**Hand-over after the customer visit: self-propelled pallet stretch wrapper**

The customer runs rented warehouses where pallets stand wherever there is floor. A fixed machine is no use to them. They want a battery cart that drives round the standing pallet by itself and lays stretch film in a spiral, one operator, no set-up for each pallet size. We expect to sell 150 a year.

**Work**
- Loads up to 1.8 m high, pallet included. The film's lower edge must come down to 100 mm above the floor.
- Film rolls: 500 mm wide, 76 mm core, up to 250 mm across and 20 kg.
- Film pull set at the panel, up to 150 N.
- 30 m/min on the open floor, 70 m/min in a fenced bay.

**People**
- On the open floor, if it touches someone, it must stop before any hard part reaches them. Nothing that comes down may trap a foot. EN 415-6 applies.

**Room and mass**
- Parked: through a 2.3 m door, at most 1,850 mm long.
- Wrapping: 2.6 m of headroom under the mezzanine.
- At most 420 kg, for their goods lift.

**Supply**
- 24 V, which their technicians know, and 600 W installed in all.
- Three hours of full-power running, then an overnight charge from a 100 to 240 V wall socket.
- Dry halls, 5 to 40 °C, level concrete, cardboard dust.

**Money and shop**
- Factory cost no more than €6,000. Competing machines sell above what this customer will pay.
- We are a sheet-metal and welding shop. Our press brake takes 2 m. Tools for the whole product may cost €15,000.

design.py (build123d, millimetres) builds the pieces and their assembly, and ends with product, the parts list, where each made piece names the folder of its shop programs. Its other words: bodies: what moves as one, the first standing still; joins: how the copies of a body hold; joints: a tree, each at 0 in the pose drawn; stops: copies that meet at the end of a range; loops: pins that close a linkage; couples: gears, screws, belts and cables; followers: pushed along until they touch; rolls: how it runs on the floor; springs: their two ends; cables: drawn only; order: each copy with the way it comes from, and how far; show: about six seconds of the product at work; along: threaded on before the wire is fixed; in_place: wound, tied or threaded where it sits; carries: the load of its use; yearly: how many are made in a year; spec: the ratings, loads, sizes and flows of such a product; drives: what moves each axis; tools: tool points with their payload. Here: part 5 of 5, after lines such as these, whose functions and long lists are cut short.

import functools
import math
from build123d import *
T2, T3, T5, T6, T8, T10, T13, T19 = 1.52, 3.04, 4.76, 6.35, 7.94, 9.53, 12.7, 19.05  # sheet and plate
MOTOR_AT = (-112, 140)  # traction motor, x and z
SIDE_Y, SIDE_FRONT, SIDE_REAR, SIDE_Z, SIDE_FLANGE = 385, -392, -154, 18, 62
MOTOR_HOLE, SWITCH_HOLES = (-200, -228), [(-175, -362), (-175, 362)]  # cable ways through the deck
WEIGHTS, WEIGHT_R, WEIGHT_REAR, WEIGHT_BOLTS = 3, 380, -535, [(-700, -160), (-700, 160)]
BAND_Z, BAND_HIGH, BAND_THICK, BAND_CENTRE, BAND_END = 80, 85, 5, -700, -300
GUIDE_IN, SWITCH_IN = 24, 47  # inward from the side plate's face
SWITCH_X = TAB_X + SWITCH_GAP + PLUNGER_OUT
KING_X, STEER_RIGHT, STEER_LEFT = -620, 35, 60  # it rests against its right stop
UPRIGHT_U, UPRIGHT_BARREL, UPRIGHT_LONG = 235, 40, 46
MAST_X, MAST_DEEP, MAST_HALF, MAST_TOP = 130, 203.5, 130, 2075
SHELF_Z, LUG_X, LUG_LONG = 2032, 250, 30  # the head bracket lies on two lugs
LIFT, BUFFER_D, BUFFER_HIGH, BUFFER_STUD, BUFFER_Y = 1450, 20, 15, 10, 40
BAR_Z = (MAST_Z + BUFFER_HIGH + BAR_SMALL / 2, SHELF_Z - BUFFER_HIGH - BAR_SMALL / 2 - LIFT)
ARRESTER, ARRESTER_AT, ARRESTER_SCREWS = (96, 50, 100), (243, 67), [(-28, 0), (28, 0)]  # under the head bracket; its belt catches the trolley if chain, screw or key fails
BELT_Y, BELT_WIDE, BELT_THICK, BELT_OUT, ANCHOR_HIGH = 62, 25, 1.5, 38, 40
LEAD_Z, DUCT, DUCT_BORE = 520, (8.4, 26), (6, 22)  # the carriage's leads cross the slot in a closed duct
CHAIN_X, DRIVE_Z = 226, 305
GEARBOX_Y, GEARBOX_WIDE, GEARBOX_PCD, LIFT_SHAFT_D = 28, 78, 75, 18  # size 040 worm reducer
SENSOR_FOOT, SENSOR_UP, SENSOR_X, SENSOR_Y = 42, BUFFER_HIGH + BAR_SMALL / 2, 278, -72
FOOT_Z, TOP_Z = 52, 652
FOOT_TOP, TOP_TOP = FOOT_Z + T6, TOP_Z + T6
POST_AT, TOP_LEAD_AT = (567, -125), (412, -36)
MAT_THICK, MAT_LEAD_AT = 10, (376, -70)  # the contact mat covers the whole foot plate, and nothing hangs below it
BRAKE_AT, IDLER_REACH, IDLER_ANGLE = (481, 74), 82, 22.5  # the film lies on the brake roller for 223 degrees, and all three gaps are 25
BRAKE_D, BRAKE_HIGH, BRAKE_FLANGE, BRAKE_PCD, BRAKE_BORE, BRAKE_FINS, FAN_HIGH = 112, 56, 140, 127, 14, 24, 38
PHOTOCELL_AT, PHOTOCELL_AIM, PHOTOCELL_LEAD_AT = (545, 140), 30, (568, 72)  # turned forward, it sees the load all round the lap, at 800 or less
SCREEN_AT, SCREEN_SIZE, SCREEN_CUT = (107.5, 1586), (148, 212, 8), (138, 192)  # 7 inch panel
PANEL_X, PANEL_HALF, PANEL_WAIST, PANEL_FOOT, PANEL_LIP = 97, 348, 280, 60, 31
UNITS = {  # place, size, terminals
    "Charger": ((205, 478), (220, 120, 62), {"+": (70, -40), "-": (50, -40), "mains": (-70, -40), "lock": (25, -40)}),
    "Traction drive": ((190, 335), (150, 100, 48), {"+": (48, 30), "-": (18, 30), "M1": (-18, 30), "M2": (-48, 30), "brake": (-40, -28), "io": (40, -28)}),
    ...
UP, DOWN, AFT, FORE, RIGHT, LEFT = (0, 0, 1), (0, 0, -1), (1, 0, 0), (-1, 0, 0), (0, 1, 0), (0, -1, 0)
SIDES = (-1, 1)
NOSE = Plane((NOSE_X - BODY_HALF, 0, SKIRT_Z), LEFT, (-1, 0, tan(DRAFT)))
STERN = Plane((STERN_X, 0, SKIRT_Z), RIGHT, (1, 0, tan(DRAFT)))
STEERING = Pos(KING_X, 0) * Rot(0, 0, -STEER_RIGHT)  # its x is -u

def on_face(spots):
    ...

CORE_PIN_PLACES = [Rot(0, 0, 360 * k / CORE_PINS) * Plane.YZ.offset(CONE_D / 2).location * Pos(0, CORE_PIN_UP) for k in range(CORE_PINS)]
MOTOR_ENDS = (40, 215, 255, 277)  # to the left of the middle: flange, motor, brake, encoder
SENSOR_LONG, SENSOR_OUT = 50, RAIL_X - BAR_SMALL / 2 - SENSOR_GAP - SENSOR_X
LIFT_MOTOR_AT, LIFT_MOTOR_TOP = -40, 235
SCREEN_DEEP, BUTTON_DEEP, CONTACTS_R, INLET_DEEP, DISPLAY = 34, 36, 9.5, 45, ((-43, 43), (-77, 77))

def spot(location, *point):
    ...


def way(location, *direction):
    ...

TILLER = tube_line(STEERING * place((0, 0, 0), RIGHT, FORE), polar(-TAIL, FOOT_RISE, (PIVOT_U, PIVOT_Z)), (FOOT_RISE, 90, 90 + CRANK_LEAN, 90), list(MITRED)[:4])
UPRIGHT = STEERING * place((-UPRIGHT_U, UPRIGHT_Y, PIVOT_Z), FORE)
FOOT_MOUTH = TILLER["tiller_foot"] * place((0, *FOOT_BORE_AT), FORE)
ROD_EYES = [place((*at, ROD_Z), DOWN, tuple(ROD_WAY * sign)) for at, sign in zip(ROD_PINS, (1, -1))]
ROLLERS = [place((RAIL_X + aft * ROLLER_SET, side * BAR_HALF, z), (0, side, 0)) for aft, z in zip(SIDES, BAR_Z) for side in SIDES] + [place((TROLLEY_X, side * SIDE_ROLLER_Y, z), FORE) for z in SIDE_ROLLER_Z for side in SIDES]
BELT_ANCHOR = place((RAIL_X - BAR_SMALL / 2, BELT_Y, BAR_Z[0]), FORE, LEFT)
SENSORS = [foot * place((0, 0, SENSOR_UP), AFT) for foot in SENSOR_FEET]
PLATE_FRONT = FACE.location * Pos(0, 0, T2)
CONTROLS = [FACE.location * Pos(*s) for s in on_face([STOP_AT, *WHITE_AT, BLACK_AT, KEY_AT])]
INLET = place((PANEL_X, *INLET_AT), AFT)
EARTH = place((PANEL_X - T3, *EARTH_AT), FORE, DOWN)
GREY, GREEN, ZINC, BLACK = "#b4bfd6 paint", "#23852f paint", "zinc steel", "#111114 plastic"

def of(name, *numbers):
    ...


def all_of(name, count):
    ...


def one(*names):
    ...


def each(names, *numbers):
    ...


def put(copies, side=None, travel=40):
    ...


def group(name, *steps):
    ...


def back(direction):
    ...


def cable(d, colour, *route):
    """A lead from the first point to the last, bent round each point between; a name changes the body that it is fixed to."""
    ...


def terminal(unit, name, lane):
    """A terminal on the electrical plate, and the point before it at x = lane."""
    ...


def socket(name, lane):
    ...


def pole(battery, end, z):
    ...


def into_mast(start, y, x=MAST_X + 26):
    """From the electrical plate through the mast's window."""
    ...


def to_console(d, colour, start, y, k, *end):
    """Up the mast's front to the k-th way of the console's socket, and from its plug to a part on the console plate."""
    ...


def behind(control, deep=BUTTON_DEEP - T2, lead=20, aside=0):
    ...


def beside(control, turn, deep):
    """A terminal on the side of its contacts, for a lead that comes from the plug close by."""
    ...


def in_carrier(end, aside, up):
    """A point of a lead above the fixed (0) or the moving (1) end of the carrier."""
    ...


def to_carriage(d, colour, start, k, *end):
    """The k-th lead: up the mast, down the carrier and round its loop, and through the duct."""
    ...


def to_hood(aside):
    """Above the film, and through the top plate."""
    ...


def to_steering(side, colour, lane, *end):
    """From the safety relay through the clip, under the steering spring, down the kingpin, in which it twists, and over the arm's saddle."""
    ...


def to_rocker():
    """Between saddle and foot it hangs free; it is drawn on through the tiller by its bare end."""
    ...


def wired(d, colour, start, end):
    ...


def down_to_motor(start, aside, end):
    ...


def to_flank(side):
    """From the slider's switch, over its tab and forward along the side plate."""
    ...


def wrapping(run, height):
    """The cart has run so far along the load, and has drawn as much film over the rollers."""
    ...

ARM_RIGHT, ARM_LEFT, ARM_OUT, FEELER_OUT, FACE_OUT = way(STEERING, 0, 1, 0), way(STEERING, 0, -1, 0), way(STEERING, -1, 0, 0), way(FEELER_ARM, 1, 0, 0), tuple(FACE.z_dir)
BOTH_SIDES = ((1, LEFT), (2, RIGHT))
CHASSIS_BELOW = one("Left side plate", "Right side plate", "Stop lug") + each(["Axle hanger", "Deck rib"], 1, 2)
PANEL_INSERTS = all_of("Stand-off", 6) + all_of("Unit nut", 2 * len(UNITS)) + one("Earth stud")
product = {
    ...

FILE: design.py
    # Mains, 100-240 V 5 A: from the sealed inlet to the charger and its fuse, all on the electrical plate; the earth core has its own stud there, and the plate is screwed to bare threads of the deck.
    # Battery rail, 24 V 110 Ah from two blocks in series, 10 mm2: 60 A fuse, then the isolator. The charger (15 A, 20 A fuse) feeds it, and locks the traction drive while plugged in.
    # Drive rail, 24 V behind the contactor: traction drive (70 A) to the motor (48 A peak, 10 mm2) and its spring brake (0.8 A); 20 A fuse and lift drive (25 A) to its motor (15 A peak, 2.5 mm2).
    # Control rail, 21 to 29.4 V behind the isolator, a 3 A fuse and the key: the board makes 5 V, and feeds safety relay, radio receiver, screen, buttons, tiller rocker and switch, both limit switches, both encoders,
    # the beeper, the film brake (0.9 A, pulsed) and its fan (0.15 A). With the key at 0 the contactor is open and nothing draws current.
    # Stop loops: the mushroom, the four bumper switches in series, and the mat under the carriage, on the safety relay. It takes away both drives' enable and drops the contactor, and the brake closes.
    # The sliders' switches are wired to their normally closed contacts, and the flanks' to their normally open ones, which the band holds shut.
    # Reset: the relay closes again only when the lower white button is pressed and let go, in series with the contactor's mirror contact.
    # Backing off: at II one contact of the key closes the relay's override input, and the other tells the board. While it is held the relay takes a reset, passes over bumper and mat, never the mushroom,
    # and enables only reverse and up, which the board runs at a creep.
    # Tiller: the relay enables traction only while the tiller's switch is shut or the rocker's second pole is held; so a lowered tiller, or a broken or chafed core, leaves the cart standing.
    # The rocker's first pole and the switch's state go on from the relay's terminal to the board, which wraps only with the tiller upright, and heeds the rocker only with it down
    # and while the low limit switch and the lift's encoder both report the carriage down.
    # Gate: one lead feeds the radio receiver from the relay and brings back its two channels. Without them the relay's output keeps the drive to its limit; if they fail during a fast lap, the relay stops the cart.
    "cables": [  # the plugs in the board's keyed sockets, cable ties, lugs and the batteries' terminal boots aren't drawn; the carrier's links are drawn as a hose and the arrester's belt as a cord
        wired(7, "black", pole(0, -1, 490), pole(1, -1, 490)),
        cable(7, "red", *pole(0, 1, 500), (-120, -294, 500), *terminal("Fuse holder", "in", -70)[::-1]),
        wired(7, "red", terminal("Fuse holder", "out", -25), terminal("Isolator", "in", -25)),
        cable(7, "black", spot(INLET, 0, 3, -INLET_DEEP), spot(INLET, 0, 3, -PANEL_X - 10), *terminal("Charger", "mains", -10)[::-1]),
        cable(3, "green", spot(INLET, 0, -5, -INLET_DEEP), spot(INLET, 0, -5, -INLET_DEEP - 25), spot(EARTH, 62, 0, 60), spot(EARTH, 50, 0, 2.5), spot(EARTH, 17, 0, 2.5)),
        wired(7, "red", terminal("Isolator", "out", -10), terminal("Contactor", "in", -10)),
        wired(7, "red", terminal("Contactor", "out", -30), terminal("Traction drive", "+", -30)),
        cable(7, "black", *pole(1, 1, 500), (-110, 172, 500), *terminal("Traction drive", "-", -110)[::-1]),
        wired(4, "red", terminal("Contactor", "out", 2), terminal("Branch fuses", "lift in", 2)),
        wired(4, "red", terminal("Branch fuses", "lift out", 14), terminal("Lift drive", "+", 14)),
        wired(4, "black", terminal("Traction drive", "-", -8), terminal("Lift drive", "-", -8)),
        wired(4, "red", terminal("Charger", "+", -50), terminal("Branch fuses", "charger out", -50)),
        wired(4, "red", terminal("Branch fuses", "charger in", -44), terminal("Fuse holder", "out", -44)),
        wired(4, "black", terminal("Charger", "-", 2), terminal("Traction drive", "-", 2)),
        wired(4, "grey", terminal("Charger", "lock", -18), terminal("Traction drive", "io", -18)),
        wired(4, "red", terminal("Isolator", "out", -18), terminal("Branch fuses", "control in", -18)),
        *to_console(4, "red", terminal("Branch fuses", "control out", -2), -39, 4, beside(CONTROLS[4], 90, 17)),
        *to_console(4, "red", socket("supply", 26), -45, 5, beside(CONTROLS[4], 90, 29)),
        wired(4, "black", terminal("Lift drive", "-", 30), socket("supply", 30)),
        wired(4, "grey", terminal("Safety relay", "io", -32), socket("relay", -32)),
        wired(4, "yellow", terminal("Radio receiver", "io", -24), terminal("Safety relay", "loop", -24)),
        wired(4, "grey", terminal("Safety relay", "coil", -60), terminal("Contactor", "coil", -60)),
        wired(4, "yellow", terminal("Safety relay", "reset", -52), terminal("Contactor", "mirror", -52)),
        *[wired(4, "yellow", terminal("Safety relay", "enable", lane), terminal(drive, "io", lane)) for drive, lane in (("Traction drive", -36), ("Lift drive", -26))],
        wired(4, "grey", terminal("Traction drive", "io", -42), socket("traction", -42)),
        wired(4, "grey", terminal("Lift drive", "io", 22), socket("lift", 22)),
        cable(7, "red", *down_to_motor(terminal("Traction drive", "M1", -70), (8, 8), (MOTOR_AT[0] - 49, 8 - MOTOR_ENDS[1], MOTOR_AT[1] + 8))),
        cable(7, "black", *down_to_motor(terminal("Traction drive", "M2", -60), (-8, 8), (MOTOR_AT[0] - 49, 8 - MOTOR_ENDS[1], MOTOR_AT[1] - 8))),
        cable(4, "grey", *down_to_motor(terminal("Traction drive", "brake", -50), (7, -8), (MOTOR_AT[0] - 42, 18 - MOTOR_ENDS[2], MOTOR_AT[1]))),
        cable(4, "grey", *down_to_motor(socket("travel", -90), (-7, -8), (MOTOR_AT[0] - 26, 6 - MOTOR_ENDS[3], MOTOR_AT[1]))),
        *[cable(4, "yellow", *terminal("Safety relay", "loop", -130 + 10 * side), (-130 + 10 * side, side * 330, 400), (x, y, 330), (x, y, BAND_Z + 60), (x, side * (SIDE_Y - SIDE_FLANGE - 12), BAND_Z + 60),
                *[(SWITCH_X + 14, side * (SIDE_Y - inward), z) for inward, z in ((SIDE_FLANGE + 12, BAND_Z + 60), (SIDE_FLANGE + 12, BAND_Z), (SWITCH_IN + 8, BAND_Z))]) for side, (x, y) in zip(SIDES, SWITCH_HOLES)],
        *[cable(4, "yellow", *to_flank(side)) for side in SIDES],

        cable(7, "black", *into_mast(terminal("Lift drive", "M", -45), -20), (MAST_X + 26, -20, 585), (MAST_X + 26, GEARBOX_Y + 39, 585), (CHAIN_X + LIFT_MOTOR_AT - 32, GEARBOX_Y + 39, DRIVE_Z + 210)),
        cable(4, "grey", *into_mast(socket("height", 5), -32), (MAST_X + 26, -32, 570), (MAST_X + 36, 30, 570), (CHAIN_X + LIFT_MOTOR_AT, GEARBOX_Y + 39, 570), (CHAIN_X + LIFT_MOTOR_AT, GEARBOX_Y + 39, DRIVE_Z + LIFT_MOTOR_TOP)),
        cable(4, "grey", *into_mast(socket("low limit", -5), SENSOR_Y), (MAST_X + 70, SENSOR_Y, BAR_Z[0]), spot(SENSORS[0], 0, 0, SENSOR_OUT - SENSOR_LONG)),
        cable(4, "grey", *into_mast(socket("high limit", -14), -79), (MAST_X + 26, -79, 1850), (CHAIN_X, SENSOR_Y, 1950), (CHAIN_X, SENSOR_Y, BAR_Z[1] + LIFT), spot(SENSORS[1], 0, 0, SENSOR_OUT - SENSOR_LONG)),
        *to_console(5, "grey", socket("screen", -70), -51, 1, *behind(PLATE_FRONT * Pos(*on_face([SCREEN_AT])[0]) * Pos(0, -70), SCREEN_DEEP, 25)),
        *to_console(4, "yellow", terminal("Safety relay", "loop", -80), -58, 2, *behind(CONTROLS[0])),
        *to_console(4, "yellow", terminal("Safety relay", "reset", -74), -26, 0, beside(CONTROLS[2], 0, 29)),
        *to_console(4, "yellow", terminal("Safety relay", "override", -66), -13, 6, beside(CONTROLS[4], 90, 23)),
        *to_console(5, "grey", socket("buttons", -60), -65, 3, beside(CONTROLS[2], 0, 22)),
        *[cable(2, colour, *behind(CONTROLS[2], lead=lead, aside=aside)[::-1], *behind(CONTROLS[k], lead=lead, aside=aside)) for k in (1, 3, 4) for colour, lead, aside in (("red", 12, 5), ("blue", 15, -5))],
        to_carriage(5, "black", socket("film brake", 14), 0, *to_hood(-4), (BRAKE_AT[0], BRAKE_AT[1] - BRAKE_D, TOP_TOP + 88), (BRAKE_AT[0], BRAKE_AT[1] - BRAKE_D / 2, TOP_TOP + 88)),
        to_carriage(5, "grey", socket("photocell", -24), 1, *to_hood(4), (PHOTOCELL_LEAD_AT[0], TOP_LEAD_AT[1], TOP_TOP + 112), (*PHOTOCELL_LEAD_AT, TOP_TOP + 112), (*PHOTOCELL_LEAD_AT, TOP_Z - SENSOR_UP),
                    *[spot(SENSORS[2], 0, 0, SENSOR_OUT - SENSOR_LONG - out) for out in (14, 0)]),
        to_carriage(4, "yellow", terminal("Safety relay", "loop", -95), -1, (*MAT_LEAD_AT, LEAD_Z - 40), (*MAT_LEAD_AT, FOOT_Z - MAT_THICK + 2)),
        {"d": 15, "finish": BLACK, "through": [["frame", in_carrier(0, 0, 0), DOWN], ["carriage", in_carrier(1, 0, 0), UP]]},
        to_rocker(),  # its free length is longest with the tiller upright, and has 12 to spare when that is folded
        to_steering(1, "yellow", -106, *[spot(UPRIGHT, 0, 0, -UPRIGHT_LONG - out) for out in (24, 0)]),
        wired(4, "grey", terminal("Safety relay", "tiller", -46), socket("tiller", -46)),
        {"d": BELT_THICK, "finish": "black fabric", "through": [["frame", (ARRESTER_AT[0] + BELT_OUT, BELT_Y, SHELF_Z - ARRESTER[2]), DOWN], ["carriage", spot(BELT_ANCHOR, 0, ANCHOR_HIGH, T3 / 2), DOWN]]},  # the arrester's belt
    ],
    "order": [  # weldments are coated, and their clinch nuts pressed, before anything is screwed to them
        put("Deck-1"),
        put("Spring post-1", UP, 20), put(one("Battery tray") + of("Wheel guard", 1, 2), UP), put("Nose bracket-1", FORE), put(of("Stern bracket", 1, 2), AFT), put(CHASSIS_BELOW, DOWN), put(of("Gusset", 1, 2), DOWN, 220),
        *[put(of("Cover spacer", *range(4 * k - 3, 4 * k + 1)), side) for k, side in BOTH_SIDES], put(of("Mast dowel", 1, 2), UP), put("Steering buffer-1", ARM_LEFT),
        *[put(weight, UP, 170) for weight in all_of("Nose weight", WEIGHTS)], put(of("Weight screw", 1, 2), UP, 80), put("Lead clip-1", UP), put("Clip screw-4", UP), put(of("Bushing", 1, 2) + one("Large bushing"), UP),
        *[step for k, side in BOTH_SIDES for step in (put(f"Clip screw-{k}", side), put(f"Cable saddle-{k}", back(side), 20))],
        *[put(each(["Bumper switch", "Switch plunger"], k), AFT) for k in (1, 2)], put(of("Switch nut", 1, 2), FORE, 30),
        *[step for k, side in BOTH_SIDES for step in (group(f"flank switch {k}", put(each(["Bumper switch", "Switch plunger"], k + 2)), put(f"Switch nut-{k + 2}", side)), put(f"@flank switch {k}", back(side)))],
        *[put(f"Bumper slider-{k}", side, 70) for k, side in BOTH_SIDES], put(of("Bumper spring", 1, 2), DOWN, 90), put(of("Spring guide", 1, 2), AFT, 55),
        put(one("Transaxle") + of("Half shaft", 1, 2), DOWN, 220), put(of("Axle saddle", 1, 2), DOWN), put(all_of("Saddle washer", 4), DOWN), put(all_of("Saddle screw", 4), DOWN, 50),
        put(of("Wheel key", 1, 2), AFT, 12),
        *[step for k, side in BOTH_SIDES for step in (put(each(["Rear wheel", "Rear tyre"], k), side, 120), put(f"Wheel washer-{k}", side), put(f"Lock washer-{k}", side), put(f"Wheel screw-{k}", side))],
        *[step for k in (1, 2) for step in (group(f"housing {k}", put(f"Kingpin housing-{k}"), put(each(["Kingpin bearing", "Kingpin race"], 2 * k - 1), DOWN), put(f"Kingpin spacer-{k}", UP, 80),
                                                  put(each(["Kingpin bearing", "Kingpin race"], 2 * k), UP)), put(f"@housing {k}", UP, 60))], put(all_of("Housing screw", 8), UP),
        group("feeler arm", put("Feeler lever-1"), put(one("Feeler hub", "Feeler root"), UP), put("Feeler riser-1", FEELER_OUT), put("Feeler head-1", FEELER_OUT), put("Feeler bush-1", UP, 50)),
        {"put": ["@feeler arm"], "path": [[0, 0, -3], [-280, 0, 0], [0, 400, 0]]}, put("Feeler pin-1", UP, 150), put("Pin washer-1", DOWN), put("Pin lock washer-1", DOWN), put("Pin screw-1", DOWN),
        *[group(name, put(wheel), put(each(["Wheel bearing", "Wheel race"], 2 * k - 1), back(out)), put(f"Wheel spacer-{k}", out, 60), put(each(["Wheel bearing", "Wheel race"], 2 * k), out))
          for name, wheel, k, out in (("left front", each(["Front wheel", "Front tyre"], 1), 1, ARM_LEFT), ("right front", each(["Front wheel", "Front tyre"], 2), 2, ARM_RIGHT), ("feeler wheel", one("Feeler wheel", "Feeler tyre"), 3, UP))],
        group("steering arm", put("Steering top-1"), put(one("Kingpin", "Stop pin"), UP), put("Steering cheek-1", ARM_LEFT), put(one("Steering floor", "Stop sleeve"), ARM_RIGHT), put("Steering cheek-2", ARM_RIGHT), put("Steering crank-1", way(STEERING, 1, 0, 0), 50), put("Front axle-1", ARM_LEFT, 220),
              put("Switch lug-1", UP, 50), {"put": of("Small bushing", 3), "path": [[0, 0, -14], [-90 * v for v in ARM_OUT]]}, {"put": of("Cable saddle", 3), "path": [[120 * v for v in ARM_OUT], [0, 0, 80]]}, put("Clip screw-3", DOWN),
              put(one("Tiller switch", "Tiller plunger"), ARM_OUT, 110), put("Switch nut-5", ARM_OUT, 80),
              *[{"put": of("Friction washer", k), "path": [[8 * v for v in side], [0, 0, 60]]} for k, side in ((1, ARM_RIGHT), (2, ARM_LEFT))], put("Stop rubber-1", UP),
              put("@left front", ARM_LEFT, 70), put("Axle washer-1", ARM_LEFT), put("Axle screw-1", ARM_LEFT),
              {"put": ["@right front"], "path": [[60 * v for v in ARM_RIGHT], [0, 0, -150]]}, put("Axle washer-2", ARM_RIGHT, 10), put("Axle screw-2", ARM_RIGHT, 25)),
        {"put": ["@steering arm"], "path": [[0, 0, -400]]},
        put("Kingpin ring-1", UP), group("lever", put("Steering lever-1"), put("Lever pin-1", UP)), put("@lever", UP), put("Kingpin washer-1", UP), put("Kingpin nut-1", UP), put("Small bushing-4", UP, 20), put("Steering spring-1", UP, 60),
        group("track rod", put("Track rod-1"), *[step for k, eye in enumerate(ROD_EYES, 1) for step in (
              group(f"rod end {k}", put(each(["Rod end", "Rod ball"], k)), put(f"Rod nut-{k}", way(eye, 1, 0, 0))), put(f"@rod end {k}", way(eye, -1, 0, 0)))]),
        put(of("Rod washer", 1, 3), DOWN), put("@track rod", DOWN, 170), put(of("Rod washer", 2, 4), DOWN), put(of("Rod screw", 1, 2), DOWN),
        put("Bumper band-1", FORE, 120),
        *[step for k, side in BOTH_SIDES for four in [range(4 * k - 3, 4 * k + 1)] for step in (
            put(of("Band washer", *four), side), put(of("Band screw", *four), side), put(f"Bumper cover-{k}", side), put(of("Cover screw", *four), side))],
        group("lift unit", put("Gearbox mount-1"), put(one("Lift gearmotor", "Lift output"), RIGHT), put(all_of("Gearbox screw", 4), LEFT),
              group("lift shaft", put("Lift shaft-1"), put(of("Lift key", 1, 2), AFT)), put("@lift shaft", LEFT, 100), put("Drive sprocket-1", LEFT),
              put("Shaft washer-1", LEFT), put("Shaft screw-1", LEFT), put("Shaft washer-2", RIGHT), put("Shaft screw-2", RIGHT)),
        *[group(f"roller {k}", put(f"Guide roller-{k}"), put(each(["Roller bearing", "Roller race"], k), way(at, 0, 0, 1)), put(f"Roller bush-{k}", way(at, 0, 0, -1))) for k, at in enumerate(ROLLERS, 1)],
        group("trolley", put("Trolley plate-1"), put(of("Trolley bar", 1, 2), FORE), group("anchor", put("Chain anchor-1"), put("Trolley spine-1", AFT)), put("@anchor", AFT, 80),
              put("Carrier lug-1", FORE), put(of("Keeper stand-off", 1, 2), LEFT, 25), put(of("Spine dowel", 1, 2), AFT), put("Carrier end-2", FORE), put(of("Carrier screw", 3, 4), FORE), put("Belt anchor-1", FORE), put("Belt screw-1", FORE),
              *[put(f"@roller {k}", way(at, 0, 0, 1)) for k, at in enumerate(ROLLERS, 1)],
              *[put(f"Roller {name}-{k}", way(at, 0, 0, 1)) for k, at in enumerate(ROLLERS[:4], 1) for name in ("washer", "screw")], put(all_of("Side roller washer", 4), FORE), put(all_of("Side roller screw", 4), FORE)),
        group("chain head", put("Tensioner fork-1"), put("Tension screw-1", DOWN, 160), put("Tension nut-1", UP, 60), put("Tension nut-2", UP),
              put(one("Idler sprocket", "Idler core"), AFT, 70), put("Idler screw-1", LEFT, 60), put("Idler nut-1", RIGHT),
              group("head", put("Head bracket-1"), put(of("Buffer", 3, 4), DOWN), put("Sensor bracket-2", DOWN), put(of("Sensor screw", 3, 4), DOWN), put("Limit switch-2", FORE, 55), put("Sensor nut-2", AFT, 25),
                    put("Fall arrester-1", DOWN, 110), put(of("Arrester screw", 1, 2), UP)),
              put("@head", UP, 30), put("Tension nut-3", UP)),
        group("trough", put("Carrier trough-1"), put(of("Carrier nut", 1, 2), FORE)), group("stay", put("Cable stay-1"), *[put(f"Stay nut-{k}", back(side)) for k, side in BOTH_SIDES]),
        group("mast", put("Mast-1"), put(all_of("Console stand-off", 4) + of("Cap nut", 1, 2), AFT), put("Rail-1", RIGHT), put("Rail-2", LEFT), put("Mast foot-1", DOWN), put(of("Head lug", 1, 2), UP, 70), {"put": ["@trough"], "path": [[0, 45, 0], [200, 0, 0]]},
              put("@stay", UP, 1500), *[put(f"Stay screw-{k}", side) for k, side in BOTH_SIDES], put(one("Console socket", "Console plug", "Edge strip"), FORE), put("Connector nut-1", AFT, 160), put("Carrier end-1", AFT, 160), put(of("Carrier screw", 1, 2), AFT),
              {"put": ["@lift unit"], "path": [[0, 0, 12], [0, -20, 0], [260, 0, 0]]}, put(of("Mount screw", 1, 2), DOWN),
              group("low limit", put("Sensor bracket-1"), put("Limit switch-1", FORE, 60), put("Sensor nut-1", AFT)), {"put": ["@low limit"], "path": [[0, 0, 5], [150, 0, 0]]}, put(of("Sensor screw", 1, 2), UP), put(of("Buffer", 1, 2), UP),
              put("@trolley", UP, 1850), put("@chain head", UP, 200), put(of("Lug screw", 1, 2), UP), {"put": one("Chain"), "in_place": "threaded"},
              *[{"put": copies, "path": [[0, aside, 0], [0, 0, 300], [0, 45 - aside, 0], [200, 0, 0]]} for copies, aside in ((one("Chain keeper"), 10), (of("Keeper screw", 1, 2), 25))],
              put("Mast cap-1", UP, 130), put(each(["Cap screw", "Head screw"], 1, 2), FORE), *[put(f"Slot cover-{k}", side, 130) for k, side in BOTH_SIDES], put(all_of("Strip screw", 10), AFT)),
        put("@mast", UP), put(all_of("Mast screw", 4), DOWN), put("Lead duct-1", AFT, 50),
        group("carriage frame", put("Foot plate-1"), put("Carriage back-1", UP), put("Roll spindle-1", UP), put("Drag disc-1", UP, 520), put(all_of("Top nut", 3), DOWN), put("Small bushing-2", UP),
              put("Carriage post-1", UP), put("Post screw-1", DOWN), put("Foot mat-1", DOWN)),
        put("@carriage frame", AFT), put(all_of("Carriage screw", 4), AFT),
        group("brake roller", put("Roller tube-1"), put("Upper journal-1", UP), put("Roller plug-1", DOWN), put("Roller sleeve-1", UP, 650), put(each(["Roller bearing", "Roller race"], 13), DOWN), put("Idler stub-5", DOWN)),
        put("@brake roller", UP), put("Stub screw-5", DOWN),
        *[step for k, side in BOTH_SIDES for step in (group(f"idler {k}", put(f"Idler tube-{k}"), put(f"Idler plug-{2 * k - 1}", DOWN), put(f"Idler plug-{2 * k}", UP),
                                                  put(each(["Roller bearing", "Roller race"], 2 * k + 7), DOWN), put(each(["Roller bearing", "Roller race"], 2 * k + 8), UP),
                                                  put(f"Idler stub-{2 * k - 1}", DOWN), put(f"Idler stub-{2 * k}", UP)), put(f"@idler {k}", side, 200), put(f"Stub screw-{2 * k - 1}", DOWN))],
        group("carriage top", put("Top plate-1"), put(of("Bushing", 3) + one("Small bushing") + all_of("Brake mount", 4), UP), group("flange", put("Bearing flange-1"), put(one("Journal bearing", "Journal race"), DOWN)), put("@flange", DOWN), put(all_of("Flange screw", 3), DOWN),
              put("Sensor bracket-3", DOWN), put(of("Sensor screw", 5, 6), DOWN), put("Photocell-1", way(SENSORS[2], 0, 0, 1), 60), put("Sensor nut-3", way(SENSORS[2], 0, 0, 1))),
        put("@carriage top", UP, 100), put(all_of("Top screw", 3) + of("Stub screw", 2, 4) + one("Post top screw"), UP), put("Brake key-1", AFT), put(one("Film brake", "Brake rotor"), UP, 60), put(all_of("Brake screw", 4), UP),
        group("hood", put("Hood-1"), put(all_of("Hood nut", 4), UP), put("Hood end-1", FORE), put("Hood end-2", AFT)), put("@hood", UP, 130), put(all_of("Hood screw", 4), DOWN),
        group("reel", put("Lower cone-1"), put("Reel tube-1", UP), put("Upper cone-1", UP), put(of("Cone screw", 1, 2), AFT), *[put(each(["Core plunger", "Core ball"], k), way(at, 0, 0, 1)) for k, at in enumerate(CORE_PIN_PLACES, 1)]),
        put("@reel", UP, 520), put("Thrust washer-1", UP), put("Reel spring-1", UP), put("Reel washer-1", UP), put("Reel screw-1", UP),
        group("electrical plate", put("Electrical plate-1"), put(PANEL_INSERTS, AFT), put(of("Ledge nut", 1, 2), DOWN), put("Edge strip-2", FORE), put("Earth lug-1", FORE), put("Earth nut-1", FORE),
              put("Mains inlet-1", AFT, 50), put("Ring nut-6", FORE, 50)),
        put("@electrical plate", UP), put(all_of("Panel screw", 4), UP),
        put(one(*UNITS, "Control board"), FORE), put(all_of("Unit screw", 2 * len(UNITS)) + all_of("Board screw", 6), FORE, 120),
        put(all_of("Battery pad", 6), UP), put("Battery-1", UP, 60), put("Battery-2", UP, 60), put(of("Tie rod", 1, 2), UP), put(of("Tie nut", 3, 4), DOWN), put("Battery bar-1", UP), put(of("Tie nut", 1, 2), UP),
        put("Body-1", UP, 380),
        *[put(of(name, *pair), side) for pair, side in (((1, 2), tuple(NOSE.z_dir)), ((3, 4), UP), ((5, 6), tuple(STERN.z_dir))) for name in ("Body washer", "Body screw")], put("Lid-1", UP, 60),
        group("tiller", put("Tiller foot-1"), *[put(f"{name}-1", UP) for name in ("Tiller post", "Tiller crank", "Tiller stem", "Tiller cap")], put("Grip-1", ARM_LEFT), put("Grip-2", ARM_RIGHT),
              put("Tiller rocker-1", UP), put("Lead grip-1", way(FOOT_MOUTH, 0, 0, 1)), group("bracket", put("Bracket hood-1"), put(of("Bracket nut", 1, 2), ARM_LEFT, 10)), put("@bracket", ARM_LEFT),
              group("bracket plate", put("Bracket plate-1"), put("Spare nut-1", ARM_RIGHT), put("Spare screw-1", ARM_LEFT)), put("@bracket plate", ARM_RIGHT), put(of("Bracket screw", 1, 2), ARM_RIGHT, 55)),
        put("Pivot screw-2", ARM_LEFT, 75), put("Spring washer-2", ARM_RIGHT), put("Pivot nut-2", ARM_RIGHT), put("@tiller", way(TILLER["tiller_foot"], 1, 0, 0), 90),
        put("Pivot screw-1", ARM_LEFT, 75), put("Spring washer-1", ARM_RIGHT), put("Pivot nut-1", ARM_RIGHT),
        group("feeler", put("Feeler spindle-1"), put("@feeler wheel", DOWN, 70), put("Axle washer-3", DOWN), put("Feeler screw-1", DOWN)), put("@feeler", DOWN, 160), put("Height sleeve-1", UP, 100), put("Clamp lever-1", UP),
        group("console plate", put("Console plate-1"), put(one("Screen", "Screen glass"), FACE_OUT), put(all_of("Screen screw", 4), back(FACE_OUT)), put(one("Stop button", "Stop mushroom"), FACE_OUT),
              *[put([f"Push button-{k}", cap], FACE_OUT) for k, cap in enumerate(of("White cap", 1, 2) + one("Black cap"), 1)], put("Key switch-1", FACE_OUT), put(all_of("Ring nut", 5), back(FACE_OUT))),
        group("console", put("Console shell-1"), put("@console plate", FACE_OUT, 50), put(all_of("Plate screw", 7), FACE_OUT), {"put": all_of("Plate nut", 7), "path": [[-38 * v for v in FACE_OUT], [220, 0, 0]]}),
        put("@console", FORE), put(all_of("Console screw", 4), FORE),
        put("Film roll-1", UP, 500),
    ],
    "show": [
        {"move": {"steering": STEER_RIGHT, "tiller": 40}, "seconds": 1},
        {"move": {"tiller": 0, "roll": 200}, "seconds": 0.8},
        {"move": wrapping(1100, LIFT), "seconds": 2.4, "steady": True},
        {"move": wrapping(1800, 0), "seconds": 2, "steady": True},
        {"move": {"steering": 0}, "seconds": 0.6},
    ],
    "carries": [{"on": ["Lower cone-1"], "newtons": 200}],
    "spec": {"grams": 407000, "volts": 24, "watts": 600},
}
